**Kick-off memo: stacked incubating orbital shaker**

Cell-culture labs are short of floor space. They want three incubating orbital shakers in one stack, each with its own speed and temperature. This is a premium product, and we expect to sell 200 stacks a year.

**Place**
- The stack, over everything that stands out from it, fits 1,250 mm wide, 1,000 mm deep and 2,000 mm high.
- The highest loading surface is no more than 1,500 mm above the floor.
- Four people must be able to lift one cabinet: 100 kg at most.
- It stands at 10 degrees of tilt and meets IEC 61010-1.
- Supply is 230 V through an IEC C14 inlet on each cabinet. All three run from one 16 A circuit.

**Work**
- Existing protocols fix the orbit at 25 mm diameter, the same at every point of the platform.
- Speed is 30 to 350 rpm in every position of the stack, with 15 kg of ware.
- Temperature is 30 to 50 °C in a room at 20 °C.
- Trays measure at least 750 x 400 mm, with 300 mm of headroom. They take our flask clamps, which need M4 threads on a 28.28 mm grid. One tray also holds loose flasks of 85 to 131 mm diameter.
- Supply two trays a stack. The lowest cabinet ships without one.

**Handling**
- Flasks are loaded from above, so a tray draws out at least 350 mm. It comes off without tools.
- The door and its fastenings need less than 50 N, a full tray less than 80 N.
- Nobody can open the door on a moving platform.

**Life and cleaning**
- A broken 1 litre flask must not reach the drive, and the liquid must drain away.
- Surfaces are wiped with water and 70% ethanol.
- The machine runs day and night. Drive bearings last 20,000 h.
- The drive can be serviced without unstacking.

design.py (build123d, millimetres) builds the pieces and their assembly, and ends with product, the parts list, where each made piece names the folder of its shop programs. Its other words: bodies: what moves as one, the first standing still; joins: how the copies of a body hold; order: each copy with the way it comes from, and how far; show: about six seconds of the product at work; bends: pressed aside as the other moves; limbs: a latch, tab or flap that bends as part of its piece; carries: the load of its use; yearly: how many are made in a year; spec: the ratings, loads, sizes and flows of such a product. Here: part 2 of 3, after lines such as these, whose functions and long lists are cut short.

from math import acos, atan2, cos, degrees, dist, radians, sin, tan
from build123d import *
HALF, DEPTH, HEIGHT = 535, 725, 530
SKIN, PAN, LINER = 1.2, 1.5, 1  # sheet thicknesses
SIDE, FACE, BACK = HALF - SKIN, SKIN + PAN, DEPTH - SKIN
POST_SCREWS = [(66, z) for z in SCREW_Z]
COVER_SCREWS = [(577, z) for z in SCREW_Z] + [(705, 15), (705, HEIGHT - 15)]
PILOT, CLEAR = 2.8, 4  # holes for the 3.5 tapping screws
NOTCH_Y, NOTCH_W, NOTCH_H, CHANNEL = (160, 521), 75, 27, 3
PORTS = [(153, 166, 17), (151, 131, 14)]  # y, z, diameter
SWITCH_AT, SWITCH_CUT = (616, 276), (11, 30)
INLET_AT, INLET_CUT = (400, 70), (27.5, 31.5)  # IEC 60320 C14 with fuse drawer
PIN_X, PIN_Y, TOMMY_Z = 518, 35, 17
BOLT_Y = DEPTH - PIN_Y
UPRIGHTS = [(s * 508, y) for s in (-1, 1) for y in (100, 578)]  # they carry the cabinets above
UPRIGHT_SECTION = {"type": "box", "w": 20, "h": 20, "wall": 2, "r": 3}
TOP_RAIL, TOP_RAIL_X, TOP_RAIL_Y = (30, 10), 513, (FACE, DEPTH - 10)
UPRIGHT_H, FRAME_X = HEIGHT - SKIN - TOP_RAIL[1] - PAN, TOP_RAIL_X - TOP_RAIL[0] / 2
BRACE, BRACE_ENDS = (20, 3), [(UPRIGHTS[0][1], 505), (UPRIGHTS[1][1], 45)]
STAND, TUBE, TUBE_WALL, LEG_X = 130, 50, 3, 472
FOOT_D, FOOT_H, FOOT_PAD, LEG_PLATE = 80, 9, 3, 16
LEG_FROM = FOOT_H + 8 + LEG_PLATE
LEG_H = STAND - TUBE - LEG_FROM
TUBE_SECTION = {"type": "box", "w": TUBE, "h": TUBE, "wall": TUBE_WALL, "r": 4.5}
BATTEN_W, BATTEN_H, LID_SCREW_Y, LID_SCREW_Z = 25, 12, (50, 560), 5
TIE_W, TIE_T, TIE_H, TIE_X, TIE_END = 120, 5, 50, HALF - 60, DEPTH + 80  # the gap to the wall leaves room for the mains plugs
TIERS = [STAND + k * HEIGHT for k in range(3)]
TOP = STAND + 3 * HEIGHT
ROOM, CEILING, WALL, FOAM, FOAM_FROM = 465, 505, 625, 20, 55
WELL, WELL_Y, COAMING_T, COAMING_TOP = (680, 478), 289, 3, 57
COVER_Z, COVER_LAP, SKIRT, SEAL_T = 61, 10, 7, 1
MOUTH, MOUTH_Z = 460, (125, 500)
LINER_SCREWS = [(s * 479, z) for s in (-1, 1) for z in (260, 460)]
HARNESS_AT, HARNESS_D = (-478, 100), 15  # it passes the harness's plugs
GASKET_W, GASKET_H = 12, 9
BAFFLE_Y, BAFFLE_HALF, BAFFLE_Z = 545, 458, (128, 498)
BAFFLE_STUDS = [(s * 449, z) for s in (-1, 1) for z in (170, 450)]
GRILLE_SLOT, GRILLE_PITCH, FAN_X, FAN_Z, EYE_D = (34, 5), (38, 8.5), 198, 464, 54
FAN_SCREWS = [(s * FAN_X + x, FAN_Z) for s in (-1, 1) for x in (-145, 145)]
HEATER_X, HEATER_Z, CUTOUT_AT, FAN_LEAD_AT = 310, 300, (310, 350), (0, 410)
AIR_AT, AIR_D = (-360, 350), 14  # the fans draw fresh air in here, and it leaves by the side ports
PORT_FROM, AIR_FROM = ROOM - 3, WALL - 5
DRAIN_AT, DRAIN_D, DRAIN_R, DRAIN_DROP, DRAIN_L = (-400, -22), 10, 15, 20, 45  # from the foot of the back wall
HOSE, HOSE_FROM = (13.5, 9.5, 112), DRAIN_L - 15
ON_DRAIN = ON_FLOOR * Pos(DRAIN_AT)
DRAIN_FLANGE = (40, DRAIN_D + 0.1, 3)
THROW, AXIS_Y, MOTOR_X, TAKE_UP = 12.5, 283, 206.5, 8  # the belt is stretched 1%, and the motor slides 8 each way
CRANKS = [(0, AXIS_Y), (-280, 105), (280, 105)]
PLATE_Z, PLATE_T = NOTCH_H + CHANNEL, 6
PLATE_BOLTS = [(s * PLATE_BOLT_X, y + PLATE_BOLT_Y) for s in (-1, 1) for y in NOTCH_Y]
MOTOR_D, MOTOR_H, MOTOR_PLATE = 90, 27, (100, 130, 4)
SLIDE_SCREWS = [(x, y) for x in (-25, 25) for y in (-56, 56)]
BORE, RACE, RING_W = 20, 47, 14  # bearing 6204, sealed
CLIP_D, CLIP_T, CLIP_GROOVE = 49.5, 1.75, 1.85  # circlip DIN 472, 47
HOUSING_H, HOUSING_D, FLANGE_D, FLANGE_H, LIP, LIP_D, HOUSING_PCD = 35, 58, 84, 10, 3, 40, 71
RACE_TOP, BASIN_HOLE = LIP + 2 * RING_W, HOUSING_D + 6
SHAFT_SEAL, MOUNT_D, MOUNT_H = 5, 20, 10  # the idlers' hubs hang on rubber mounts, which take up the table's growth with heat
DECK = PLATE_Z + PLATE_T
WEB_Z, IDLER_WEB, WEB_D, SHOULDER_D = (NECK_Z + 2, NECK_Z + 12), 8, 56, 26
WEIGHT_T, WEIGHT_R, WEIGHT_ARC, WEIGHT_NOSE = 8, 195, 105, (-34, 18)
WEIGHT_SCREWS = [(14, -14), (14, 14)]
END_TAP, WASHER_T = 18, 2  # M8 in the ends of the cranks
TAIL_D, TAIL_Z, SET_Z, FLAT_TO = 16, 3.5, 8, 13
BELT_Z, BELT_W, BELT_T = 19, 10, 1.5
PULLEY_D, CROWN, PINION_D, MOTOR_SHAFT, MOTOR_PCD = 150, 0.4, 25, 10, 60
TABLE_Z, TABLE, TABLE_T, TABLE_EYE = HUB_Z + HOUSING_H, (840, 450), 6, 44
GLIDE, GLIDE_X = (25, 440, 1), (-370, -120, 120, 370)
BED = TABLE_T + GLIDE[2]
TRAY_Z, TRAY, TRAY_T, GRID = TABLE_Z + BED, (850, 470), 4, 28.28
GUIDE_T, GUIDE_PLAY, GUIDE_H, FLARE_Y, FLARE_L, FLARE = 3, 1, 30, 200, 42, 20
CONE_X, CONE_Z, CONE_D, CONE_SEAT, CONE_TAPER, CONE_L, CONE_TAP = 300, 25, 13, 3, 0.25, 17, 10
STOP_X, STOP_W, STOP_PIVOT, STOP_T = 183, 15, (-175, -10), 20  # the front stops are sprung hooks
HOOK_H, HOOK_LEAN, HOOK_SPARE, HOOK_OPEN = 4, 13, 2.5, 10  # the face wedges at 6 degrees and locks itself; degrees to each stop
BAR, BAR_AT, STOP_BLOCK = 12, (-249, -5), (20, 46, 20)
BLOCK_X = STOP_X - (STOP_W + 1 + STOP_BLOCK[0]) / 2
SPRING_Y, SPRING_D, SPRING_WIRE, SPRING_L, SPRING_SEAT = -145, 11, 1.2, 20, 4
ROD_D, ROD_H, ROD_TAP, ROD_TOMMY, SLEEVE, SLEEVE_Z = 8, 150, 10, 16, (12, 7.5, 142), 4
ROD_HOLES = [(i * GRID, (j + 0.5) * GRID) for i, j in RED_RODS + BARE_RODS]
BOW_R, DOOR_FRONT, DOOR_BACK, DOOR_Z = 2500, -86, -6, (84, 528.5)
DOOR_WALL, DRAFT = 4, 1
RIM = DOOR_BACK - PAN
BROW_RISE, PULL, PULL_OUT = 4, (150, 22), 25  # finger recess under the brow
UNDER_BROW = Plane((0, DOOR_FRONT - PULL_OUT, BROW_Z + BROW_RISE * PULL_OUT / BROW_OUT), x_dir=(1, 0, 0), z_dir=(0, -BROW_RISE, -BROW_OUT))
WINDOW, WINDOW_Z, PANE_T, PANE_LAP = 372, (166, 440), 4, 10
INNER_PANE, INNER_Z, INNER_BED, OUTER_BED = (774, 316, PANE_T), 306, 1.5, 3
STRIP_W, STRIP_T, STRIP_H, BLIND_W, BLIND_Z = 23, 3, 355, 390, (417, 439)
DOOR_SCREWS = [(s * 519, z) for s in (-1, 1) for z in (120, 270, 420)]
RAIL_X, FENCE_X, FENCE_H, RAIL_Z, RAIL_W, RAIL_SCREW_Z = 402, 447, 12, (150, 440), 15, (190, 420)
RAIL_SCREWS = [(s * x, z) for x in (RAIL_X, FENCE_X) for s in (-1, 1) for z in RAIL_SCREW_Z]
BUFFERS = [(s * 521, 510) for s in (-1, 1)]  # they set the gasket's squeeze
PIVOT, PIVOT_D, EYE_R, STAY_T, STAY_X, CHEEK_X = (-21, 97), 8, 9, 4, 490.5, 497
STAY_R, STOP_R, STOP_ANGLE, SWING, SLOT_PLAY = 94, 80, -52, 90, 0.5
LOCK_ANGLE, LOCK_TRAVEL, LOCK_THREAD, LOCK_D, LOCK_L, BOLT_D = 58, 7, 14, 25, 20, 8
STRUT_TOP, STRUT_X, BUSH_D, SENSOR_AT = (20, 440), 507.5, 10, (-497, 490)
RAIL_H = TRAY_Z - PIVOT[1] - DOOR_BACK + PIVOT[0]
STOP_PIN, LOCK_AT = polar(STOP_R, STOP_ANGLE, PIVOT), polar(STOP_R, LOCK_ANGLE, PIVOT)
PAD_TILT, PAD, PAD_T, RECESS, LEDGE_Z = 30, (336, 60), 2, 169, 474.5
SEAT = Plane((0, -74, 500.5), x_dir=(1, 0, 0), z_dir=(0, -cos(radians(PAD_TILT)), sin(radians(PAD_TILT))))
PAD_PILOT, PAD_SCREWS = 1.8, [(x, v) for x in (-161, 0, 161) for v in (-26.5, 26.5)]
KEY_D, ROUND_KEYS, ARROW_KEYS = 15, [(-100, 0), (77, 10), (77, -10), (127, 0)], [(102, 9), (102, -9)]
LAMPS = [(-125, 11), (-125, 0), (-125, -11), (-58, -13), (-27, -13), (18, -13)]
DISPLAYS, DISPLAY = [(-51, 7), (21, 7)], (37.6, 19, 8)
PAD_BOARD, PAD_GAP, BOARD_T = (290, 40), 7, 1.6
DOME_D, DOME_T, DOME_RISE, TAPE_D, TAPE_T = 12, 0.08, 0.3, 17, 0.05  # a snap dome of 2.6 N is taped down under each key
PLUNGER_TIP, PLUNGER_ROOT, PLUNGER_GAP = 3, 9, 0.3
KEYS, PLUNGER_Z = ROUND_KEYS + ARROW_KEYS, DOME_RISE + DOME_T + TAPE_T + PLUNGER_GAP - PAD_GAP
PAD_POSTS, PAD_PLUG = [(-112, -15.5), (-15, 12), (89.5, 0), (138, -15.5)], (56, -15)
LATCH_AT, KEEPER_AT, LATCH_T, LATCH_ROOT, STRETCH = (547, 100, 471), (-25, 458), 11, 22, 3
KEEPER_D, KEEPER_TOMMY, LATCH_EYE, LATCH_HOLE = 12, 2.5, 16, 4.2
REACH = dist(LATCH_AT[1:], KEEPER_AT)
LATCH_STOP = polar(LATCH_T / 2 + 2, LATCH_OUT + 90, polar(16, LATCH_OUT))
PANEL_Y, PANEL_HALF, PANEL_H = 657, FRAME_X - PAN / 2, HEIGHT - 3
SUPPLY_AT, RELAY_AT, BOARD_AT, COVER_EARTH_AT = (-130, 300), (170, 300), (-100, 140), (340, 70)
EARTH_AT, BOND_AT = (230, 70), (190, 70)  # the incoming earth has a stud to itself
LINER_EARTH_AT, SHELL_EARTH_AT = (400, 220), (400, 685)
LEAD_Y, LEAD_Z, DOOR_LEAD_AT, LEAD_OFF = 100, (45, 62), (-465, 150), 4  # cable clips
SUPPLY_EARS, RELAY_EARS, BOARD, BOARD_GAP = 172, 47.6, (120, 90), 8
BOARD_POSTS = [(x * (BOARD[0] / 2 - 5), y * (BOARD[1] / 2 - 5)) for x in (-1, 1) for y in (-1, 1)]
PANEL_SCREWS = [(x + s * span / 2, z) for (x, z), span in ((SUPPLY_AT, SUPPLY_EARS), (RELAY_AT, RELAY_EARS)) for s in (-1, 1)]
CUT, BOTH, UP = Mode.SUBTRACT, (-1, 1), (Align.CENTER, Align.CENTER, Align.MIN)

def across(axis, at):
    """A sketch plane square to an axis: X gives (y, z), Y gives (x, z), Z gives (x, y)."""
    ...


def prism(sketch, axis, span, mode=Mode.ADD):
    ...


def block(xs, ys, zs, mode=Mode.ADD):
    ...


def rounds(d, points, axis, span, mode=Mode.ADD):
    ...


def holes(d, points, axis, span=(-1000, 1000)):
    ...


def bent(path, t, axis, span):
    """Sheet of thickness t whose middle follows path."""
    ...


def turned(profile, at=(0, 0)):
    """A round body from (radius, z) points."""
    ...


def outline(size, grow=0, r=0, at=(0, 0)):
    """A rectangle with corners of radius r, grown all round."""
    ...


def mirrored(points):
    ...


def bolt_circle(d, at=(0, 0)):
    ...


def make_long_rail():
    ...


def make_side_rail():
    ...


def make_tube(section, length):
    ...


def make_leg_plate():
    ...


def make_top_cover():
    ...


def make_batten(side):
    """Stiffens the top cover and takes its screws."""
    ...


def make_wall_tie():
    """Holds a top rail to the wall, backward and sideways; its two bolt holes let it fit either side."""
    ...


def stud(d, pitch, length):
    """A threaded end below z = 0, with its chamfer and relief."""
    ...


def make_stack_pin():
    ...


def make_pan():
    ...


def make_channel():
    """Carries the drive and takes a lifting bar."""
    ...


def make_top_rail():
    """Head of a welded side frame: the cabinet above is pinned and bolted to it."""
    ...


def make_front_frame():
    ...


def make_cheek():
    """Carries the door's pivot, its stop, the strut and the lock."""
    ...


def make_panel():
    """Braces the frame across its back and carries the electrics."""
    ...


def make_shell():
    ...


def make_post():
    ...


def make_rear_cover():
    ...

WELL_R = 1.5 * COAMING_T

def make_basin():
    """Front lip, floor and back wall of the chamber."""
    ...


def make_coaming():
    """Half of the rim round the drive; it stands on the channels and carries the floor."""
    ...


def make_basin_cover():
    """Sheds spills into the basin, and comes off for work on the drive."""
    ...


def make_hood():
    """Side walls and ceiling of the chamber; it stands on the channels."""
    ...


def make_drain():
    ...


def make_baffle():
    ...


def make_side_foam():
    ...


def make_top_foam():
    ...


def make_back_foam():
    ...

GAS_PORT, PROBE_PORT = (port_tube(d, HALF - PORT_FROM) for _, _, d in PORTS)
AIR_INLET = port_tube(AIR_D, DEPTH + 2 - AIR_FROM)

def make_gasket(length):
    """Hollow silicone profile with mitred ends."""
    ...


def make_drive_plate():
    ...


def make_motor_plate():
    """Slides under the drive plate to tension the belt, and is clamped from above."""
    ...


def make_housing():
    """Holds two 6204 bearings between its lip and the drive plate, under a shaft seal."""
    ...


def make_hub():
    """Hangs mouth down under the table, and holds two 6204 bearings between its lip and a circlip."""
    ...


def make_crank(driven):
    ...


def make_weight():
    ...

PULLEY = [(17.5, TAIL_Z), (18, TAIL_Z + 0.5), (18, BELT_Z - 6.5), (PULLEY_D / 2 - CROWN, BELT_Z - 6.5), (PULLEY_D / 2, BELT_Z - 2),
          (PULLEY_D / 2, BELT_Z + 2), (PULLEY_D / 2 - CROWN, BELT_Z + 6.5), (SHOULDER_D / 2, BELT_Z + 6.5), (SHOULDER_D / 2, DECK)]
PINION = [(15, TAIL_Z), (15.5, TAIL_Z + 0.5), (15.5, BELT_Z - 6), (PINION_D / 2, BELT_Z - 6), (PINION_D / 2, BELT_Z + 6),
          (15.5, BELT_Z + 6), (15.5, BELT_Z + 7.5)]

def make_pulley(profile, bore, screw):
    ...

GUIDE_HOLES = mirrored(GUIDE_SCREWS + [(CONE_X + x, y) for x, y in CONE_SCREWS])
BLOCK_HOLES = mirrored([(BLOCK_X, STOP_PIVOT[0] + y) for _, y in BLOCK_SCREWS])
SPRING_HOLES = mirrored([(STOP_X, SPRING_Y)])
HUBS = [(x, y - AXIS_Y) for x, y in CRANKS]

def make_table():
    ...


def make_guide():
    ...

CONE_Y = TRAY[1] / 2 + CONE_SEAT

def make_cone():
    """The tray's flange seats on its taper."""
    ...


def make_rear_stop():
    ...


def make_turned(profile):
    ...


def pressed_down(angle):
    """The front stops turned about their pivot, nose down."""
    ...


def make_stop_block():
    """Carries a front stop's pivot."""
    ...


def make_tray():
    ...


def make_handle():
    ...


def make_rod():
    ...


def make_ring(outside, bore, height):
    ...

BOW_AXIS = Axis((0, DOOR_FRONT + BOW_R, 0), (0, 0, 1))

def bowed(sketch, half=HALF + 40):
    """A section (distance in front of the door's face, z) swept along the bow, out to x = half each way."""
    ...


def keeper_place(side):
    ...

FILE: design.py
def make_stay():
    """Quadrant and spine of the door."""
    y, z = PIVOT
    top = degrees(acos((RIM - y) / STAY_R))
    with BuildPart() as p:
        with BuildSketch(across("X", -STAY_T / 2)):
            with BuildLine():
                rim = CenterArc(PIVOT, STAY_R, top, STOP_ANGLE - 8 - top)
                Polyline(rim @ 1, (8, 30), (8, z - EYE_R), (y, z - EYE_R))
                eye = CenterArc(PIVOT, EYE_R, -90, -90)
                Polyline(eye @ 1, (y - EYE_R, 200), (RIM - 10, 420), (RIM, 420), rim @ 0)
            make_face()
        extrude(amount=STAY_T)
        holes(PIVOT_D, [PIVOT], "X")
        holes(6.2, [STOP_PIN], "X")
        holes(BOLT_D + 2, [LOCK_AT], "X")  # the bolt enters only when the door is shut
    return p.part


PIVOT_GRIP = CHEEK_X - STAY_X + STAY_T + 1.5
PIVOT_PIN = [(0, -2), (6, -2), (6, 0), (3.96, 0), (3.96, PIVOT_GRIP), (3.5, PIVOT_GRIP), (3.5, PIVOT_GRIP + 1), (3.96, PIVOT_GRIP + 1),
             (3.96, PIVOT_GRIP + 2.5), (3.5, PIVOT_GRIP + 3), (0, PIVOT_GRIP + 3)]


def make_bowed(out, t, half, zs):
    """A sheet that follows the door's bow, with its back this far in front of the door's face."""
    with BuildPart() as p:
        with BuildSketch(mode=Mode.PRIVATE) as s, Locations((out + t / 2, sum(zs) / 2)):
            Rectangle(t, zs[1] - zs[0])
        add(bowed(s.sketch, half))
    return p.part


PANE_EDGE = WINDOW + PANE_LAP, (WINDOW_Z[0] - PANE_LAP, WINDOW_Z[1] + PANE_LAP)


def make_outer_pane():
    return make_bowed(-DOOR_WALL - OUTER_BED - PANE_T, PANE_T, *PANE_EDGE)


def make_outer_bed():
    """Elastic enough for the door's growth with heat."""
    with BuildPart() as p:
        add(make_bowed(-DOOR_WALL - OUTER_BED, OUTER_BED, *PANE_EDGE))
        block((-WINDOW, WINDOW), (DOOR_FRONT, 0), WINDOW_Z, CUT)
    return p.part


def make_inner_bed():
    """The inner pane lies on it, on top of the panel when the door is down."""
    with BuildPart() as p:
        Box(*INNER_PANE[:2], INNER_BED, align=UP)
        prism(outline(INNER_PANE, -PANE_LAP, 15), "Z", (0, INNER_BED), CUT)
    return p.part


def make_top_strip():
    return make_bowed(-DOOR_WALL - OUTER_BED, STRIP_T, BLIND_W / 2, BLIND_Z)


def make_box(length, width, height):
    with BuildPart() as p:
        Box(length, width, height, align=UP)
    return p.part


def make_rail():
    """Carries and stops the drawn-out tray."""
    start, end = RAIL_Z
    with BuildPart() as p:
        with BuildSketch(across("X", -RAIL_W / 2)):
            Polygon((0, start), (RAIL_H - 6, start), (RAIL_H, start + 20), (RAIL_H, end), (RAIL_H + 14, end), (RAIL_H + 14, end + 15), (0, end + 15),
                    align=None)
        extrude(amount=RAIL_W)
        holes(PILOT, [(0, z) for z in RAIL_SCREW_Z], "Y", (0, 12))
    return p.part


def make_fence():
    (start, end), top = RAIL_Z, RAIL_H + FENCE_H
    with BuildPart() as p:
        with BuildSketch(across("X", -RAIL_W / 2)):
            Polygon((0, start), (top - 6, start), (top, start + 20), (top, end - 20), (top - 6, end), (0, end), align=None)
        extrude(amount=RAIL_W)
        holes(PILOT, [(0, z) for z in RAIL_SCREW_Z], "Y", (0, 12))
    return p.part


# Keypad

def key_outlines(play):
    with BuildSketch(mode=Mode.PRIVATE) as s:
        with Locations(*ARROW_KEYS[:1]):
            RegularPolygon(KEY_D * 0.7 + 2 * play, 3, rotation=90)
        with Locations(*ARROW_KEYS[1:]):
            RegularPolygon(KEY_D * 0.7 + 2 * play, 3, rotation=-90)
        fillet(s.vertices(), 1.5 + play)
        with Locations(*ROUND_KEYS):
            Circle(KEY_D / 2 + play)
        with Locations(*LAMPS):
            Circle(1.75 + play / 2)
    return s.sketch


def make_fascia():
    with BuildPart() as p:
        with BuildSketch():
            RectangleRounded(*PAD, 1)
            add(key_outlines(0.3), mode=CUT)
            with Locations(*DISPLAYS):
                Rectangle(DISPLAY[0] + 0.6, DISPLAY[1] + 0.6, mode=CUT)
        extrude(amount=PAD_T)
        holes(2.5, PAD_SCREWS, "Z")
    return p.part


def make_keymat():
    """Keys and lamp windows on a silicone web; the keys stand 0.5 proud of the fascia."""
    with BuildPart() as p:
        with BuildSketch():
            RectangleRounded(*PAD_BOARD, 2)
            with Locations(*DISPLAYS):
                Rectangle(DISPLAY[0] - 0.4, DISPLAY[1] - 0.4, mode=CUT)  # it seals round the displays
        extrude(amount=-1)
        prism(key_outlines(0), "Z", (0, PAD_T + 0.5))
        with Locations(*[(*q, PLUNGER_Z) for q in KEYS]):
            Cone(PLUNGER_TIP / 2, PLUNGER_ROOT / 2, -1 - PLUNGER_Z, align=UP)
        holes(5.2, PAD_POSTS, "Z")
    return p.part


def crown(lift):
    """The arc of a dome from its middle to its rim, this far above its underside."""
    return TangentArc((0, DOME_RISE + lift), (DOME_D / 2, lift), tangent=(1, 0))


def make_snap_dome():
    """Its rim stands on a ring pad of the board, and its middle snaps down on to the centre pad."""
    with BuildPart() as p:
        with BuildSketch(Plane.XZ):
            with BuildLine():
                under, over = crown(0), crown(DOME_T)
                Line(under @ 0, over @ 0)
                Line(under @ 1, over @ 1)
            make_face()
        revolve(axis=Axis.Z)
    return p.part


def make_key_tape():
    """As it lies on a dome and the board round it."""
    with BuildPart() as p:
        with BuildSketch(Plane.XZ):
            with BuildLine():
                under, over, foot = crown(DOME_T), crown(DOME_T + TAPE_T), DOME_D / 2 + 0.3
                Line(under @ 0, over @ 0)
                Polyline(under @ 1, (foot, 0), (TAPE_D / 2, 0), (TAPE_D / 2, TAPE_T), (foot, TAPE_T), over @ 1)
            make_face()
        revolve(axis=Axis.Z)
    return p.part


def make_board(size, posts):
    with BuildPart() as p:
        Box(*size, BOARD_T, align=UP)
        holes(3.2, posts, "Z")
    return p.part



def latch_plane(side):
    """At the latch's pin; x points to the keeper and y outward."""
    way = Vector(0, KEEPER_AT[0] - LATCH_AT[1], KEEPER_AT[1] - LATCH_AT[2]).normalized()
    return Plane((side * LATCH_AT[0], *LATCH_AT[1:]), x_dir=way, z_dir=way.cross(Vector(side, 0, 0)))


def make_latch():
    eye = REACH - STRETCH - (LATCH_EYE - KEEPER_D) / 2
    half = [(-8, LATCH_ROOT / 2), (16, LATCH_ROOT / 2), (eye - 22, 13), (eye + 8, 15), (eye + 19, 5.5), (eye + 50, 5.5), (eye + 53, 15),
            (eye + 44, 22), (eye + 50, 27), (eye + 64, 20), (eye + 67, 8)]
    with BuildPart() as p:
        with BuildSketch(Plane.XZ) as s:
            Polygon(*[(x, -z) for x, z in half], *half[::-1], align=None)
            fillet(s.vertices(), 3)
            with Locations((eye, 0)):
                Circle(LATCH_EYE / 2, mode=CUT)
            with Locations(((eye + 4) / 2, 0)):
                RectangleRounded(eye - 36, 13, 4, mode=CUT)
        extrude(amount=LATCH_T / 2, both=True)
        fillet([e for e in p.edges() if abs(e.center().Y) > LATCH_T / 2 - 0.1], 1.5)
        holes(LATCH_HOLE, [(0, 0)], "Z")
    return p.part


BRACKET_Y, BRACKET_Z = SIDE - LATCH_AT[0], LATCH_ROOT / 2 + 0.5


def make_latch_bracket():
    with BuildPart() as p:
        y, z = BRACKET_Y + PAN / 2, BRACKET_Z + PAN / 2
        bent([(17, -z), (y, -z), (y, z), (17, z)], PAN, "X", (-7, 17))
        block((-20, 20), (BRACKET_Y, BRACKET_Y + PAN), (-8, 8))
        holes(CLEAR, mirrored([(14, 0)]), "Y")
        holes(4.3, [(0, 0), LATCH_STOP], "Z")
    return p.part


KEEPER = [*stud(6, 1, 14), (10, 0), (10, 5), (8, 6.8), (KEEPER_D / 2, 6.8), (KEEPER_D / 2, 21), (7.5, 21), (7.5, 22), (4.5, 25), (0, 25)]


def make_keeper():
    with BuildPart() as p:
        turned(KEEPER)
        holes(2.5, [(0, KEEPER_TOMMY)], "Y")  # for a tommy bar
    return p.part


# Bought parts

def make_screw(d, length, head_d, head_h, cross=False):
    with BuildPart() as p:
        turned([(0, -length), (0.35 * d, -length), (d / 2, 0.15 * d - length), (d / 2, 0), (head_d / 2, 0), (head_d / 2, 0.55 * head_h),
                (0.35 * head_d, head_h), (0, head_h)])
        with BuildSketch(across("Z", head_h)):
            if cross:
                Rectangle(d, d / 4)
                Rectangle(d / 4, d)
            else:
                RegularPolygon(0.35 * d, 6)
        extrude(amount=-0.55 * head_h, mode=CUT)
    return p.part


def make_headless(d, length, head_d=0):
    """A countersunk screw, or a set screw."""
    with BuildPart() as p:
        head = [(d / 2, (d - head_d) / 2), (head_d / 2, 0)] if head_d else [(d / 2, 0)]
        turned([(0, -length), (0.4 * d, -length), (d / 2, 0.1 * d - length), *head, (0, 0)])
        with BuildSketch():
            RegularPolygon(0.3 * d, 6)
        extrude(amount=-0.4 * d, mode=CUT)
    return p.part


def make_shoulder_screw(length):
    with BuildPart() as p:
        turned([(0, -11), (3, -11), (3, 0), (3.99, 0), (3.99, length), (6.5, length), (6.5, length + 5.5), (0, length + 5.5)])
        with BuildSketch(across("Z", length + 5.5)):
            RegularPolygon(2.3, 6)
        extrude(amount=-3, mode=CUT)
    return p.part


def make_nut(d, flats, height):
    with BuildPart() as p:
        with BuildSketch():
            RegularPolygon(flats / 2, 6, major_radius=False)
            Circle(d / 2, mode=CUT)
        extrude(amount=height)
    return p.part


def make_lock_nut(d=6, flats=10, height=5.2):
    with BuildPart() as p:
        add([make_nut(d, flats, height), make_ring(flats - 1, d, height + 1.8)])
    return p.part


def make_dome_nut():
    with BuildPart() as p:
        add(make_nut(4, 7, 3.2))
        turned([(2, 3.2), (3.3, 3.2), (3.3, 5.5), (1.5, 8), (0, 8), (0, 5.5), (2, 5.5)])
    return p.part


def make_spacer():
    """A hexagon post with a stud below and a thread above."""
    with BuildPart() as p:
        with BuildSketch():
            RegularPolygon(5, 6, major_radius=False)
        extrude(amount=COVER_Z - DECK)
        rounds(6, [(0, 0)], "Z", (-14, 0))
        holes(6, [(0, 0)], "Z", (COVER_Z - DECK - 12, COVER_Z))
    return p.part


def make_edge_seal():
    """Pushed on to the coaming, whose top is z = 0; the cover squeezes it 20%."""
    with BuildPart() as p:
        prism(outline(WELL, COAMING_T + 2, WELL_R) - outline(WELL, -2, WELL_R), "Z", (-5, 1.25 * (COVER_Z - COAMING_TOP)))
        prism(outline(WELL, COAMING_T, WELL_R) - outline(WELL, 0, WELL_R), "Z", (-5, 0), CUT)
    return p.part


def make_rubber_washer(outside, bore):
    """Squeezed from 1.2 to 1."""
    return make_turned([(bore / 2, -0.1), (outside / 2, -0.1), (outside / 2, SEAL_T + 0.1), (bore / 2, SEAL_T + 0.1)])


def make_clip(inside, outside, t, mouth):
    with BuildPart() as p:
        add(make_ring(outside, inside, t))
        block((0, outside), (-mouth / 2, mouth / 2), (0, t), CUT)
    return p.part


def make_race(outer):
    """A ring of a ball bearing; the outer one is drawn with the balls."""
    play = 0.05 * outer
    track = [(15 + play, 0), (15 + play, 4 + play), (13 + play, 4 + play), (13 + play, 10 - play), (15 + play, 10 - play), (15 + play, RING_W)]
    seat = (RACE if outer else BORE) / 2
    return make_turned([*track, (seat, RING_W), (seat, 0)])


def make_belt():
    with BuildPart() as p:
        for grow, mode in ((BELT_T, Mode.ADD), (0, CUT)):
            big, small, a = PULLEY_D / 2 + grow, PINION_D / 2 + grow, degrees(acos((PULLEY_D - PINION_D) / 2 / MOTOR_X))
            with BuildSketch(across("Z", BELT_Z)):
                with BuildLine():
                    wrap, tip = CenterArc((0, 0), big, a, 360 - 2 * a), CenterArc((MOTOR_X, 0), small, -a, 2 * a)
                    Line(wrap @ 1, tip @ 0)
                    Line(tip @ 1, wrap @ 0)
                make_face()
            extrude(amount=BELT_W / 2, both=True, mode=mode)
    return p.part


def make_motor():
    with BuildPart() as p:
        Cylinder(MOTOR_D / 2, MOTOR_H, align=UP)
        holes(MOTOR_SHAFT + 0.06, [(0, 0)], "Z", (0, 22))
        holes(5, bolt_circle(MOTOR_PCD), "Z", (0, 8))
    return p.part


def make_motor_shaft():
    with BuildPart() as p:
        rounds(MOTOR_SHAFT - 0.02, [(0, 0)], "Z", (TAIL_Z, PLATE_Z + 22), Mode.ADD)
        block((MOTOR_SHAFT / 2 - 1, 10), (-10, 10), (0, FLAT_TO), CUT)
    return p.part


STRUT_L = dist(STRUT_TOP, STOP_PIN)


def make_strut(tube):
    """Hangs from its upper eye, along -z."""
    with BuildPart() as p:
        eye = (0, 0 if tube else -STRUT_L)
        rounds(16, [eye], "X", (-7, 7))
        rounds(7, [(0, 0)], "Z", (-20, 0)) if tube else rounds(6, [(0, 0)], "Z", (-STRUT_L, 190 - STRUT_L))
        if tube:
            rounds(15, [(0, 0)], "Z", (-260, -14))
            holes(6.1, [(0, 0)], "Z", (-260, -30))
        holes(8.1, [eye], "X")
    return p.part


def make_fan():
    """Its outlet lies on y = 0."""
    with BuildPart() as p:
        block((-152, 152), (0, 2), (-32, 32))
        block((-136, 136), (2, 66), (-32, 32))
        block((-133, 133), (0, 63), (-26, 26), CUT)
        block((-133, 133), (8, 60), (-32, 0), CUT)
        rounds(44, [(34, 0)], "X", (-136, 136))
        holes(PILOT, mirrored([(145, 0)]), "Y")
    return p.part


def make_heater():
    """Its collars lie on y = 0."""
    with BuildPart() as p:
        ends = mirrored([(HEATER_X, 0)])
        rounds(26, [(-38, 0)], "X", (-HEATER_X - 6, HEATER_X + 6))
        for d, span in ((8, (-38, 0)), (18, (-4, 0)), (12, (0, 14)), (4, (14, 28))):
            rounds(d, ends, "Y", span)
    return p.part


def make_module(size, ears):
    """A supply or relay with two screw ears."""
    with BuildPart() as p:
        Box(*size, align=UP)
        Box(ears + 10, 14, 2, align=UP)
        holes(CLEAR, mirrored([(ears / 2, 0)]), "Z")
    return p.part


def make_snap_in(cut, rim, depth, socket=False):
    """A switch or inlet; the panel's face is z = 0."""
    with BuildPart() as p:
        Box(cut[0] + 2 * rim, cut[1] + 2 * rim, 1.5, align=UP)
        block((0.1 - cut[0] / 2, cut[0] / 2 - 0.1), (0.1 - cut[1] / 2, cut[1] / 2 - 0.1), (-depth, 0))
        block((-0.4 - cut[0] / 2, cut[0] / 2 + 0.4), (-3, 3), (-SKIN - 2, -SKIN))
        if socket:
            block((-12, 12), (-3, 13), (-14, 2), CUT)
            for x, y, top in ((-7, 3, -2), (7, 3, -2), (0, 7, 0)):
                block((x - 1, x + 1), (y - 2, y + 2), (-14, top))
        else:
            block((1 - cut[0] / 2, cut[0] / 2 - 1), (2 - cut[1] / 2, cut[1] / 2 - 2), (1.5, 3))
    return p.part


def make_pull():
    x, y = PULL[0] / 2 - 0.6, PULL[1] / 2 - 0.6
    with BuildPart() as p:
        block((-x - 3, x + 3), (-y - 3, y + 3), (0, 1))
        block((-x, x), (-y, y), (-16, 0))
        block((-x - 1, x + 1), (-4, 4), (-DOOR_WALL - 2, -DOOR_WALL - 0.1))
        block((1.5 - x, x - 1.5), (1.5 - y, y - 1.5), (-14.5, 1), CUT)
    return p.part


def make_grommet(grip, bore=4, hole=10):
    r, groove, rim = bore / 2, hole / 2, hole / 2 + 2
    return make_turned([(r, -1.5), (rim, -1.5), (rim, 0), (groove, 0), (groove, grip), (rim, grip), (rim, grip + 1.5), (r, grip + 1.5)])


def make_cable_clip():
    with BuildPart() as p:
        Box(14, 14, 1, align=UP)
        Box(7, 6, 2 * LEAD_OFF, align=UP)
        holes(4, [(0, LEAD_OFF)], "Y")
    return p.part


def make_lock(bolt):
    """The solenoid, or its bolt with a knob to pull it back by hand."""
    r, knob = BOLT_D / 2, LOCK_L + LOCK_TRAVEL
    if bolt:
        return make_turned([(0, -STAY_T), (r - 0.5, -STAY_T), (r, 0.5 - STAY_T), (r, knob), (7, knob), (7, knob + 3), (0, knob + 3)])
    return make_turned([(r + 0.05, -STAY_T), (LOCK_THREAD / 2, -STAY_T), (LOCK_THREAD / 2, 0), (LOCK_D / 2, 0), (LOCK_D / 2, LOCK_L), (r + 0.05, LOCK_L)])


def make_display(lit):
    """The black case, or the three seven-segment digits in it."""
    with BuildPart() as p:
        with BuildSketch(mode=Mode.PRIVATE) as digits, GridLocations(12.7, 0, 3, 1):
            with GridLocations(0, 6.4, 1, 3):
                Rectangle(5, 1.3)
            with GridLocations(6.8, 6.4, 2, 2):
                Rectangle(1.3, 5.2)
        Box(*DISPLAY, align=UP) if not lit else Box(*DISPLAY[:2], 1, align=UP)
        if not lit:
            Box(*DISPLAY[:2], 1, align=UP, mode=CUT)
        prism(digits.sketch, "Z", (1, DISPLAY[2]), Mode.ADD if lit else CUT)
    return p.part


# Places

WAYS = {"+X": (1, 0, 0), "-X": (-1, 0, 0), "+Y": (0, 1, 0), "-Y": (0, -1, 0), "+Z": (0, 0, 1), "-Z": (0, 0, -1)}


def facing(at, way):
    """At a point, with the piece's z turned that way."""
    return Pos(at) * {"+X": Rot(0, 90, 0), "-X": Rot(0, -90, 0), "+Y": Rot(-90, 0, 0), "-Y": Rot(90, 0, 0), "+Z": Rot(), "-Z": Rot(0, 180, 0)}[way]


def sideways(x, points, out=1, sides=BOTH):
    """On both sides of the cabinet, with z outward (1) or inward (-1)."""
    return [facing((s * x, y, z), "+X" if s * out > 0 else "-X") for s in sides for y, z in points]


def on_wall(y, points, way):
    return [facing((x, y, z), way) for x, z in points]


HERE, ON_TABLE, ON_SEAT = [Pos()], Pos(-THROW, AXIS_Y, TABLE_Z), SEAT.location
SEATS = [Pos(*q, DECK) for q in CRANKS]
HUB_SEATS = [ON_TABLE * facing((*q, -drop), "-Z") for q, drop in zip(HUBS, (0, MOUNT_H, MOUNT_H))]
RINGS = [seat * Pos(0, 0, lip + k * RING_W) for seats, lip in ((SEATS, 0), (HUB_SEATS, LIP)) for seat in seats for k in range(2)]
ENDS = [seat * Rot(180, 0, 0) for seat in SEATS[1:]] + [seat * facing((0, 0, LIP), "-Z") for seat in HUB_SEATS]
ON_HUBS = [ON_TABLE * Pos(*q, TABLE_T) for at in HUBS for q in bolt_circle(HOUSING_PCD, at)]
ON_MOTOR_PLATE = Pos(MOTOR_X, AXIS_Y, PLATE_Z - MOTOR_PLATE[2])
(BRACE_Y, BRACE_Z), BRACE_L = BRACE_ENDS[0], round(dist(*BRACE_ENDS))
BRACE_TILT = degrees(atan2(BRACE_Y - BRACE_ENDS[1][0], BRACE_ENDS[1][1] - BRACE_Z))
ON_HOSE = ON_DRAIN * facing((0, HOSE_FROM, -DRAIN_DROP), "+Y")
HOOK_SET = (-HOOK_SPARE, 0, 0)  # the lowest cabinet has no tray to hold its front stops down
ON_STRUT = Pos(STRUT_X, *STRUT_TOP) * Rot(degrees(atan2(STOP_PIN[0] - STRUT_TOP[0], STRUT_TOP[1] - STOP_PIN[1])), 0, 0)
ON_MOUTH = facing((0, SKIN, sum(MOUTH_Z) / 2), "-Y")
ON_PANEL, OUTSIDE = PANEL_Y + PAN, WALL + LINER
ON_BOARD = facing((BOARD_AT[0], PANEL_Y + BOARD_GAP, BOARD_AT[1]), "+Y") * Rot(0, 0, 180)
STRIP_ANGLE = degrees((HALF - STRIP_W / 2) / BOW_R)


def earth_points(h):
    """This far out from the sheet, on the side of the nut."""
    return (on_wall(ON_PANEL + h, [EARTH_AT, BOND_AT], "+Y") + on_wall(BACK - h, [COVER_EARTH_AT], "-Y")
            + on_wall(OUTSIDE + h, [LINER_EARTH_AT], "+Y") + [facing((*SHELL_EARTH_AT, HEIGHT - SKIN - h), "-Z")])


IN_CABINET = {
    "Pan": HERE, "Front frame": HERE, "Panel": HERE, "Shell": HERE, "Rear cover": HERE, "Basin": HERE, "Hood": HERE, "Baffle": HERE,
    "Channel": [Pos(0, y, 0) for y in NOTCH_Y],
    "Cheek": [Pos(s * CHEEK_X, 0, 0) for s in BOTH],
    "Upright": [Pos(*q, PAN) for q in UPRIGHTS],
    "Top rail": [facing((s * TOP_RAIL_X, 0, HEIGHT - SKIN - TOP_RAIL[1] / 2), "+Z" if s > 0 else "-Z") for s in BOTH],
    "Brace": [Pos(s * (FRAME_X - BRACE[1] / 2), BRACE_Y, BRACE_Z) * Rot(BRACE_TILT, 0, 0) for s in BOTH],
    "Post": [facing((s * HALF, 0, HEIGHT / 2), "+Z" if s > 0 else "-Z") for s in BOTH],
    "Post screw": sideways(HALF, POST_SCREWS),
    "Cover screw": sideways(HALF, COVER_SCREWS),
    "Stack pin": [Pos(s * PIN_X, PIN_Y, HEIGHT) for s in BOTH],
    "Clinch nut": [facing((*q, NOTCH_H), "-Z") for q in PLATE_BOLTS],
    "Stack washer": [Pos(s * PIN_X, BOLT_Y, PAN) for s in BOTH],
    "Stack bolt": [Pos(s * PIN_X, BOLT_Y, PAN + 1.6) for s in BOTH],
    "Coaming": [Pos(0, WELL_Y) * Rot(0, 0, a) for a in (180, 0)],
    "Edge seal": [Pos(0, WELL_Y, COAMING_TOP)], "Basin cover": [Pos(0, 0, COVER_Z)],
    "Cover seal": [Pos(*q, COVER_Z + PAN) for q in PLATE_BOLTS],
    "Basin screw": [Pos(*q, COVER_Z + PAN + SEAL_T) for q in PLATE_BOLTS],
    "Drain": [ON_DRAIN], "Drain flange": [ON_DRAIN * Rot(180, 0, 0)],
    "Drain hose": [ON_HOSE], "Drain cap": [ON_HOSE * Pos(0, 0, HOSE[2])],
    "Gas port": sideways(PORT_FROM, [PORTS[0][:2]], sides=[1]), "Probe port": sideways(PORT_FROM, [PORTS[1][:2]], sides=[1]),
    "Air inlet": on_wall(AIR_FROM, [AIR_AT], "+Y"),
    "Liner screw": on_wall(SKIN, LINER_SCREWS, "-Y"),
    "Baffle stud": on_wall(OUTSIDE, BAFFLE_STUDS, "-Y"), "Baffle nut": on_wall(WALL - LINER, BAFFLE_STUDS, "-Y"),
    "Side foam": [Pos(s * (ROOM + LINER + FOAM / 2), 0, 0) for s in BOTH],
    "Top foam": [Pos(0, 0, CEILING + LINER)],
    "Back foam": [Pos(0, OUTSIDE, 0)],
    "Long gasket": [ON_MOUTH * Rot(0, 0, a) * Pos(0, -(MOUTH_Z[1] - MOUTH_Z[0] + GASKET_W) / 2, 0) for a in (0, 180)],
    "Short gasket": [ON_MOUTH * Rot(0, 0, a) * Pos(0, -MOUTH - GASKET_W / 2, 0) for a in (90, 270)],
    "Fan": [Pos(s * FAN_X, BAFFLE_Y + LINER, FAN_Z) for s in BOTH],
    "Fan screw": on_wall(BAFFLE_Y, FAN_SCREWS, "-Y"),
    "Heater": [Pos(0, WALL - SEAL_T, HEATER_Z)],
    "Heater seal": on_wall(WALL, mirrored([(HEATER_X, HEATER_Z)]), "-Y"),
    "Heater nut": on_wall(OUTSIDE, mirrored([(HEATER_X, HEATER_Z)]), "+Y"),
    "Probe": on_wall(OUTSIDE + SEAL_T, [(0, FAN_Z)], "+Y"), "Probe seal": on_wall(OUTSIDE, [(0, FAN_Z)], "+Y"),
    "Probe nut": on_wall(WALL, [(0, FAN_Z)], "-Y"),
    "Cut-out": on_wall(OUTSIDE, [CUTOUT_AT], "+Y"),
    "Cut-out seal": on_wall(WALL, [CUTOUT_AT], "-Y"), "Cut-out nut": on_wall(WALL - SEAL_T, [CUTOUT_AT], "-Y"),
    "Wall grommet": on_wall(WALL, [FAN_LEAD_AT], "+Y"),
    "Door grommet": on_wall(SKIN, [HARNESS_AT], "+Y"),
    "Drive plate": [Pos(0, 0, PLATE_Z)],
    "Plate bolt": [Pos(*q, DECK) for q in PLATE_BOLTS],
    "Housing": SEATS, "Crank outer ring": RINGS[:6], "Crank inner ring": RINGS[:6],
    "Hub": HUB_SEATS, "Outer ring": RINGS[6:], "Inner ring": RINGS[6:],
    "Shaft seal": [seat * Pos(0, 0, HOUSING_H - SHAFT_SEAL) for seat in SEATS],
    "Circlip": [seat * Pos(0, 0, RACE_TOP) for seat in HUB_SEATS],
    "Housing screw": [seat * facing((*q, -PLATE_T), "-Z") for seat in SEATS for q in bolt_circle(HOUSING_PCD)] + ON_HUBS[:3],
    "Hub mount": [q * Pos(0, 0, -TABLE_T - MOUNT_H) for q in ON_HUBS[3:]], "Mount screw": ON_HUBS[3:],
    "Hub cap": [ON_TABLE * Pos(*q, TABLE_T) for q in HUBS],
    "End washer": ENDS, "End screw": [q * Pos(0, 0, WASHER_T) for q in ENDS],
    "Basin grommet": [Pos(*q, COVER_Z) for q in CRANKS],
    "Drive crank": [Pos(CRANKS[0])],
    "Idler crank": [Pos(q) for q in CRANKS[1:]],
    "Counterweight": [Pos(*CRANKS[0], WEB_Z[1])],
    "Weight screw": [Pos(x, AXIS_Y + y, WEB_Z[1] + WEIGHT_T) for x, y in WEIGHT_SCREWS],
    "Pulley": [Pos(CRANKS[0])], "Belt": [Pos(CRANKS[0])],
    "Pulley screw": [facing((TAIL_D / 2 + 9, AXIS_Y, SET_Z), "+X")],
    "Motor": [Pos(MOTOR_X, AXIS_Y, PLATE_Z)], "Motor plate": [ON_MOTOR_PLATE],
    "Slide screw": [Pos(MOTOR_X + x, AXIS_Y + y, DECK) for x, y in SLIDE_SCREWS],
    "Motor shaft": [Pos(MOTOR_X, AXIS_Y)], "Motor pulley": [Pos(MOTOR_X, AXIS_Y)],
    "Motor pulley screw": [facing((MOTOR_X + MOTOR_SHAFT / 2 + 9, AXIS_Y, SET_Z), "+X")],
    "Motor screw": [ON_MOTOR_PLATE * facing((*q, 0), "-Z") for q in bolt_circle(MOTOR_PCD)],
    "Table": [ON_TABLE],
    "Guide": [ON_TABLE * Rot(0, 0, a) for a in (180, 0)],
    "Rear stop": [ON_TABLE * Pos(s * CONE_X, 0, 0) for s in BOTH],
    "Glide": [ON_TABLE * Pos(x, 0, TABLE_T) for x in GLIDE_X],
    "Cone": [ON_TABLE * facing((s * CONE_X, CONE_Y, BED + CONE_Z), "-Y") for s in BOTH],

    "Cone screw": [ON_TABLE * facing((s * CONE_X, CONE_Y + GUIDE_T, BED + CONE_Z), "+Y") for s in BOTH],
    "Guide screw": [ON_TABLE * facing((*q, -GUIDE_T), "-Z") for q in GUIDE_HOLES],
    "Stop block": [ON_TABLE * Pos(s * BLOCK_X, STOP_PIVOT[0], -STOP_BLOCK[2] / 2) for s in BOTH],
    "Block screw": [ON_TABLE * facing((*q, -STOP_BLOCK[2]), "-Z") for q in BLOCK_HOLES],
    "Stop pivot": [ON_TABLE * q for q in sideways(BLOCK_X + STOP_BLOCK[0] / 2, [STOP_PIVOT])],
    "Spring screw": [ON_TABLE * facing((*q, 0), "-Z") for q in SPRING_HOLES],
    "Front stop": [Pos(s * STOP_X, 0, 0) for s in BOTH], "Release bar": [Pos(0, *BAR_AT)],  # these four turn about the stops' pivot
    "Stop screw": [facing((s * STOP_X, BAR_AT[0], -STOP_T), "-Z") for s in BOTH],
    "Stop spring": [Pos(*q, -SPRING_L) for q in SPRING_HOLES],
    "Door": HERE, "Door panel": HERE, "Outer pane": HERE, "Outer bed": HERE, "Top strip": HERE,
    "Pull": [UNDER_BROW.location],
    "Inner bed": on_wall(DOOR_BACK, [(0, INNER_Z)], "+Y"), "Inner pane": on_wall(DOOR_BACK + INNER_BED, [(0, INNER_Z)], "+Y"),
    "Edge strip": [Pos(BOW_AXIS.position) * Rot(0, 0, s * STRIP_ANGLE) * facing((0, -BOW_R, DOOR_Z[0] + 1 + STRIP_H / 2), "-Y") for s in BOTH],
    "Door screw": on_wall(DOOR_BACK, DOOR_SCREWS, "+Y"),
    "Buffer": on_wall(DOOR_BACK, BUFFERS, "-Y"),
    "Rail": [Pos(s * RAIL_X, DOOR_BACK, 0) for s in BOTH],
    "Fence": [Pos(s * FENCE_X, DOOR_BACK, 0) for s in BOTH],
    "Rail screw": on_wall(RIM, RAIL_SCREWS, "-Y"),
    "Stay": [Pos(s * STAY_X, 0, 0) for s in BOTH],
    "Pivot pin": sideways(STAY_X - STAY_T / 2, [PIVOT]),
    "Pivot bush": sideways(CHEEK_X - STAY_T / 2, [PIVOT]), "Pivot shim": sideways(CHEEK_X - STAY_T / 2 - 1, [PIVOT], -1),
    "Pivot clip": [Pos(s * (STAY_X - STAY_T / 2 + PIVOT_GRIP + 0.5) - 0.45, *PIVOT) * Rot(0, 90, 0) * Rot(0, 0, 180) for s in BOTH],
    "Stop pin": sideways(STAY_X + STAY_T / 2, [STOP_PIN]),
    "Strut pin": sideways(CHEEK_X + STAY_T / 2, [STRUT_TOP], sides=[1]),
    "Stop nut": sideways(STAY_X - STAY_T / 2, [STOP_PIN], -1), "Strut nut": sideways(CHEEK_X - STAY_T / 2, [STRUT_TOP], -1, [1]),
    "Strut": [ON_STRUT], "Strut rod": [ON_STRUT],
    "Door switch": on_wall(FACE, [SENSOR_AT], "+Y"), "Switch nut": on_wall(SKIN, [SENSOR_AT], "-Y"),
    "Door lock": sideways(CHEEK_X + STAY_T / 2, [LOCK_AT], sides=[-1]),
    "Lock bolt": sideways(CHEEK_X + STAY_T / 2, [LOCK_AT], sides=[-1]),
    "Keeper": [keeper_place(s) for s in BOTH],
    "Keeper washer": [keeper_place(s) * facing((0, 0, -DOOR_WALL), "-Z") for s in BOTH],
    "Keeper nut": [keeper_place(s) * facing((0, 0, -DOOR_WALL - 1.6), "-Z") for s in BOTH],
    "Latch bracket": [latch_plane(s).location for s in BOTH],
    "Latch rivet": [latch_plane(s).location * Pos(x, y, BRACKET_Z + PAN) for x, y in ((0, 0), LATCH_STOP) for s in BOTH],  # pins, then stops
    "Bracket screw": [latch_plane(s).location * facing((u, BRACKET_Y + PAN, 0), "+Y") for s in BOTH for u in (-14, 14)],
    "Fascia": [ON_SEAT], "Keymat": [ON_SEAT],
    "Fascia screw": [ON_SEAT * Pos(*q, PAD_T) for q in PAD_SCREWS],
    "Fascia post": [ON_SEAT * facing((*q, 0), "-Z") for q in PAD_POSTS],
    "Display board": [ON_SEAT * Pos(0, 0, -PAD_GAP - BOARD_T)],
    "Display board screw": [ON_SEAT * facing((*q, -PAD_GAP - BOARD_T), "-Z") for q in PAD_POSTS],
    "Snap dome": [ON_SEAT * Pos(*q, -PAD_GAP) for q in KEYS],
    "Key tape": [ON_SEAT * Pos(*q, -PAD_GAP) for q in KEYS],
    "Display": [ON_SEAT * Pos(*q, -PAD_GAP) for q in DISPLAYS],
    "Display LED": [ON_SEAT * Pos(*q, -PAD_GAP) for q in DISPLAYS],
    "Power supply": on_wall(ON_PANEL, [SUPPLY_AT], "+Y"),
    "Relay": on_wall(ON_PANEL, [RELAY_AT], "+Y"),
    "Panel screw": on_wall(ON_PANEL + 2, PANEL_SCREWS, "+Y"),
    "Control board": [ON_BOARD],
    "Standoff": [ON_BOARD * Pos(*q, -BOARD_GAP) for q in BOARD_POSTS],
    "Control board screw": [ON_BOARD * Pos(*q, BOARD_T) for q in BOARD_POSTS],
    "Accelerometer": [ON_BOARD * Pos(0, 0, BOARD_T)],
    "Earth stud": on_wall(PANEL_Y, [EARTH_AT, BOND_AT], "+Y") + on_wall(DEPTH, [COVER_EARTH_AT], "-Y") + on_wall(WALL, [LINER_EARTH_AT], "+Y")
    + [facing((*SHELL_EARTH_AT, HEIGHT), "-Z")],
    "Earth washer": earth_points(0), "Earth nut": earth_points(0.8),
    "Cable clip": on_wall(RIM, [DOOR_LEAD_AT], "-Y") + sideways(SIDE - PAN, [(LEAD_Y, z) for z in LEAD_Z], -1, [-1]),
    "Mains inlet": on_wall(DEPTH, [INLET_AT], "+Y"),
    "Mains switch": [facing((HALF, *SWITCH_AT), "+X") * Rot(0, 0, 90)],
}
LEGS = [(s * LEG_X, y) for s in BOTH for y in (TUBE / 2, DEPTH - TUBE / 2)]
ON_STAND = Pos(0, DEPTH / 2, STAND - TUBE / 2)
TRAYS = [Pos(-THROW, AXIS_Y, z + TRAY_Z) for z in TIERS[1:]]
ROD_PLACES = [TRAYS[0] * Pos(*q, TRAY_T) for q in ROD_HOLES]


def stacked(name, piece):
    return [Pos(0, 0, z) * place * piece for z in TIERS for place in IN_CABINET[name]]


def hooked(name, piece):
    return [Pos(0, 0, z) * ON_TABLE * pressed_down(a) * place * piece for z, a in zip(TIERS, HOOK_SET) for place in IN_CABINET[name]]


if __name__ == "__main__":
    tapper, m3, m5 = make_screw(3.5, 9.5, 6.6, 2.9, True), make_screw(3, 6, 5.6, 2.4, True), make_screw(5, 10, 9.5, 2.75)
    nut6, weld_nut, pin, latch = make_nut(6, 10, 5.2), make_nut(6, 11, 5), make_stack_pin(), make_latch()
    long_rail, side_rail, leg, leg_plate, tray = make_long_rail(), make_side_rail(), make_tube(TUBE_SECTION, LEG_H), make_leg_plate(), make_tray()
    foot = make_turned([(0, FOOT_PAD), (FOOT_D / 2, FOOT_PAD), (FOOT_D / 2, 6), (FOOT_D / 2 - 8, FOOT_H), (8, FOOT_H), (8, 70), (0, 70)])
    foot_nut, tie, lid_bolt, clinch_stud = make_nut(16, 24, 8), make_wall_tie(), make_screw(6, 30, 10.5, 3.3), make_turned([(0, 0), (2, 0), (2, 12), (0, 12)])
    rod, rod_stud, sleeve, handle, handle_screw = make_rod(), make_headless(4, 10), make_ring(*SLEEVE), make_handle(), make_screw(4, 6, 7.6, 2.2)
    pad, washer, shoulder_screw = make_turned([(0, 0), (FOOT_D / 2, 0), (FOOT_D / 2, FOOT_PAD), (0, FOOT_PAD)]), make_ring(18, 6.4, 1.6), make_shoulder_screw(16)
    assembly = Compound(children=[
        *[ON_STAND * Rot(0, 0, a) * Pos(0, (TUBE - DEPTH) / 2) * long_rail for a in (0, 180)],  # Long rail
        *[ON_STAND * Rot(0, 0, a) * Pos(0, TUBE / 2 - HALF) * side_rail for a in (-90, 90)],  # Side rail
        *[Pos(*q, LEG_FROM) * leg for q in LEGS],  # Leg
        *[Pos(*q, LEG_FROM - LEG_PLATE) * leg_plate for q in LEGS],  # Leg plate
        *[Pos(q) * foot for q in LEGS],  # Foot
        *[Pos(q) * pad for q in LEGS],  # Foot pad
        *[Pos(*q, FOOT_H) * foot_nut for q in LEGS],  # Foot nut
        *[Pos(s * PIN_X, PIN_Y, STAND) * pin for s in BOTH],  # Stand pin
        *[facing((s * PIN_X, y, STAND - TUBE_WALL), "-Z") * nut6 for y in (PIN_Y, BOLT_Y) for s in BOTH],  # Stand nut
        Pos(0, 0, TOP) * make_top_cover(),  # Top cover-1
        Pos(LINER + BATTEN_W / 2 - HALF, 0, TOP) * make_batten(-1),  # Left batten-1
        Pos(HALF - LINER - BATTEN_W / 2, 0, TOP) * make_batten(1),  # Right batten-1
        *[q * tapper for q in sideways(HALF, [(y, TOP + LID_SCREW_Z) for y in LID_SCREW_Y])],  # Top cover screw
        *[Pos(s * TIE_X, 0, TOP + BATTEN_H + LINER) * tie for s in BOTH],  # Wall tie
        *[Pos(s * PIN_X, BOLT_Y, TOP + BATTEN_H + LINER + TIE_T) * lid_bolt for s in BOTH],  # Top cover bolt
        *stacked("Pan", make_pan()),  # Pan
        *stacked("Channel", make_channel()),  # Channel
        *stacked("Front frame", make_front_frame()),  # Front frame
        *stacked("Cheek", make_cheek()),  # Cheek
        *stacked("Upright", make_tube(UPRIGHT_SECTION, UPRIGHT_H)),  # Upright
        *stacked("Top rail", make_top_rail()),  # Top rail
        *stacked("Brace", make_box(*BRACE[::-1], BRACE_L)),  # Brace
        *stacked("Panel", make_panel()),  # Panel
        *stacked("Shell", make_shell()),  # Shell
        *stacked("Post", make_post()),  # Post
        *stacked("Rear cover", make_rear_cover()),  # Rear cover
        *stacked("Post screw", tapper),  # Post screw
        *stacked("Cover screw", tapper),  # Cover screw
        *stacked("Stack pin", pin),  # Stack pin
        *stacked("Clinch nut", make_turned([(3, -0.9), (4.35, -0.9), (4.35, 0), (5.5, 0), (5.5, 4), (3, 4)])),  # Clinch nut
        *stacked("Stack washer", washer),  # Stack washer
        *stacked("Stack bolt", make_screw(6, 16, 10.5, 3.3)),  # Stack bolt
        *stacked("Basin", make_basin()),  # Basin
        *stacked("Hood", make_hood()),  # Hood
        *stacked("Coaming", make_coaming()),  # Coaming
        *stacked("Edge seal", make_edge_seal()),  # Edge seal
        *stacked("Basin cover", make_basin_cover()),  # Basin cover
        *stacked("Cover seal", make_ring(12, 6.1, SEAL_T)),  # Cover seal
        *stacked("Basin screw", make_screw(6, 10, 10.5, 3.3)),  # Basin screw
        *stacked("Drain", make_drain()),  # Drain
        *stacked("Drain flange", make_ring(*DRAIN_FLANGE)),  # Drain flange
        *stacked("Drain hose", make_ring(*HOSE)),  # Drain hose
        *stacked("Drain cap", make_turned([(0, -12), (4.5, -12), (5, -10), (5, 0), (8, 0), (8, 4), (0, 4)])),  # Drain cap
        *stacked("Gas port", make_ring(*GAS_PORT)),  # Gas port
        *stacked("Probe port", make_ring(*PROBE_PORT)),  # Probe port
        *stacked("Air inlet", make_ring(*AIR_INLET)),  # Air inlet
        *stacked("Liner screw", tapper),  # Liner screw
        *stacked("Baffle", make_baffle()),  # Baffle
        *stacked("Baffle stud", clinch_stud),  # Baffle stud
        *stacked("Baffle nut", make_lock_nut(4, 7, 3.2)),  # Baffle nut
        *stacked("Side foam", make_side_foam()),  # Side foam
        *stacked("Top foam", make_top_foam()),  # Top foam
        *stacked("Back foam", make_back_foam()),  # Back foam
        *stacked("Long gasket", make_gasket(2 * MOUTH)),  # Long gasket
        *stacked("Short gasket", make_gasket(MOUTH_Z[1] - MOUTH_Z[0])),  # Short gasket
        *stacked("Fan", make_fan()),  # Fan
        *stacked("Fan screw", tapper),  # Fan screw
        *stacked("Heater", make_heater()),  # Heater
        *stacked("Heater seal", make_rubber_washer(18, 12.1)),  # Heater seal
        *stacked("Heater nut", make_nut(12, 18, 6)),  # Heater nut
        *stacked("Probe", make_turned([(0, -70), (2, -70), (2, -10), (4, -10), (4, 0), (7, 0), (7, 24), (0, 24)])),  # Probe
        *stacked("Probe seal", make_rubber_washer(14, 8.1)),  # Probe seal
        *stacked("Probe nut", make_nut(8, 13, 4)),  # Probe nut
        *stacked("Cut-out", make_turned([(0, -6), (2, -6), (2, 0), (8, 0), (8, 22), (0, 22)])),  # Cut-out
        *stacked("Cut-out seal", make_ring(8, 4.1, SEAL_T)),  # Cut-out seal
        *stacked("Cut-out nut", make_dome_nut()),  # Cut-out nut
        *stacked("Wall grommet", make_grommet(LINER)),  # Wall grommet
        *stacked("Door grommet", make_grommet(PAN + LINER, hole=HARNESS_D)),  # Door grommet
        *stacked("Drive plate", make_drive_plate()),  # Drive plate
        *stacked("Plate bolt", make_spacer()),  # Plate bolt
        *stacked("Housing", make_housing()),  # Housing
        *stacked("Shaft seal", make_ring(LIP_D + 0.1, SHOULDER_D - 0.4, SHAFT_SEAL)),  # Shaft seal
        *stacked("Hub", make_hub()),  # Hub
        *stacked("Hub mount", make_turned([(0, -8), (3, -8), (3, 0), (MOUNT_D / 2, 0), (MOUNT_D / 2, MOUNT_H), (3, MOUNT_H), (3, 4), (0, 4)])),  # Hub mount
        *stacked("Mount screw", make_headless(6, 10, 13.4)),  # Mount screw
        *stacked("Hub cap", make_turned([(0, 0.7), (24, 0.7), (25, 0), (22.2, 0), (22.2, -5), (19, -5), (19, -1.5), (0, -1.5)])),  # Hub cap
        *stacked("Housing screw", make_headless(6, 12, 13.4)),  # Housing screw
        *stacked("Crank outer ring", make_race(True)),  # Crank outer ring
        *stacked("Crank inner ring", make_race(False)),  # Crank inner ring
        *stacked("Outer ring", make_race(True)),  # Outer ring
        *stacked("Inner ring", make_race(False)),  # Inner ring
        *stacked("Circlip", make_clip(CLIP_D - 9, CLIP_D, CLIP_T, 8)),  # Circlip
        *stacked("End washer", make_ring(24, 8.4, WASHER_T)),  # End washer
        *stacked("End screw", make_screw(8, 16, 14, 4.4)),  # End screw
        *stacked("Basin grommet", make_grommet(PAN, HOUSING_D - 1, BASIN_HOLE)),  # Basin grommet
        *stacked("Drive crank", make_crank(True)),  # Drive crank
        *stacked("Idler crank", make_crank(False)),  # Idler crank
        *stacked("Counterweight", make_weight()),  # Counterweight
        *stacked("Weight screw", make_headless(6, 16, 13.4)),  # Weight screw
        *stacked("Pulley", make_pulley(PULLEY, TAIL_D, 6)),  # Pulley
        *stacked("Pulley screw", make_headless(6, 10)),  # Pulley screw
        *stacked("Belt", make_belt()),  # Belt
        *stacked("Motor", make_motor()),  # Motor
        *stacked("Motor shaft", make_motor_shaft()),  # Motor shaft
        *stacked("Motor pulley", make_pulley(PINION, MOTOR_SHAFT, 5)),  # Motor pulley
        *stacked("Motor pulley screw", make_headless(5, 10)),  # Motor pulley screw
        *stacked("Motor plate", make_motor_plate()),  # Motor plate
        *stacked("Motor screw", make_headless(5, 10, 11.2)),  # Motor screw
        *stacked("Slide screw", m5),  # Slide screw
        *stacked("Table", make_table()),  # Table
        *stacked("Guide", make_guide()),  # Guide
        *stacked("Rear stop", make_rear_stop()),  # Rear stop
        *stacked("Glide", make_box(*GLIDE)),  # Glide
        *stacked("Cone", make_cone()),  # Cone
        *stacked("Cone screw", m5),  # Cone screw
        *stacked("Guide screw", make_screw(5, 8, 9.5, 2.75)),  # Guide screw
        *stacked("Stop block", make_stop_block()),  # Stop block
        *stacked("Block screw", make_screw(5, 25, 9.5, 2.75)),  # Block screw
        *stacked("Stop pivot", shoulder_screw),  # Stop pivot
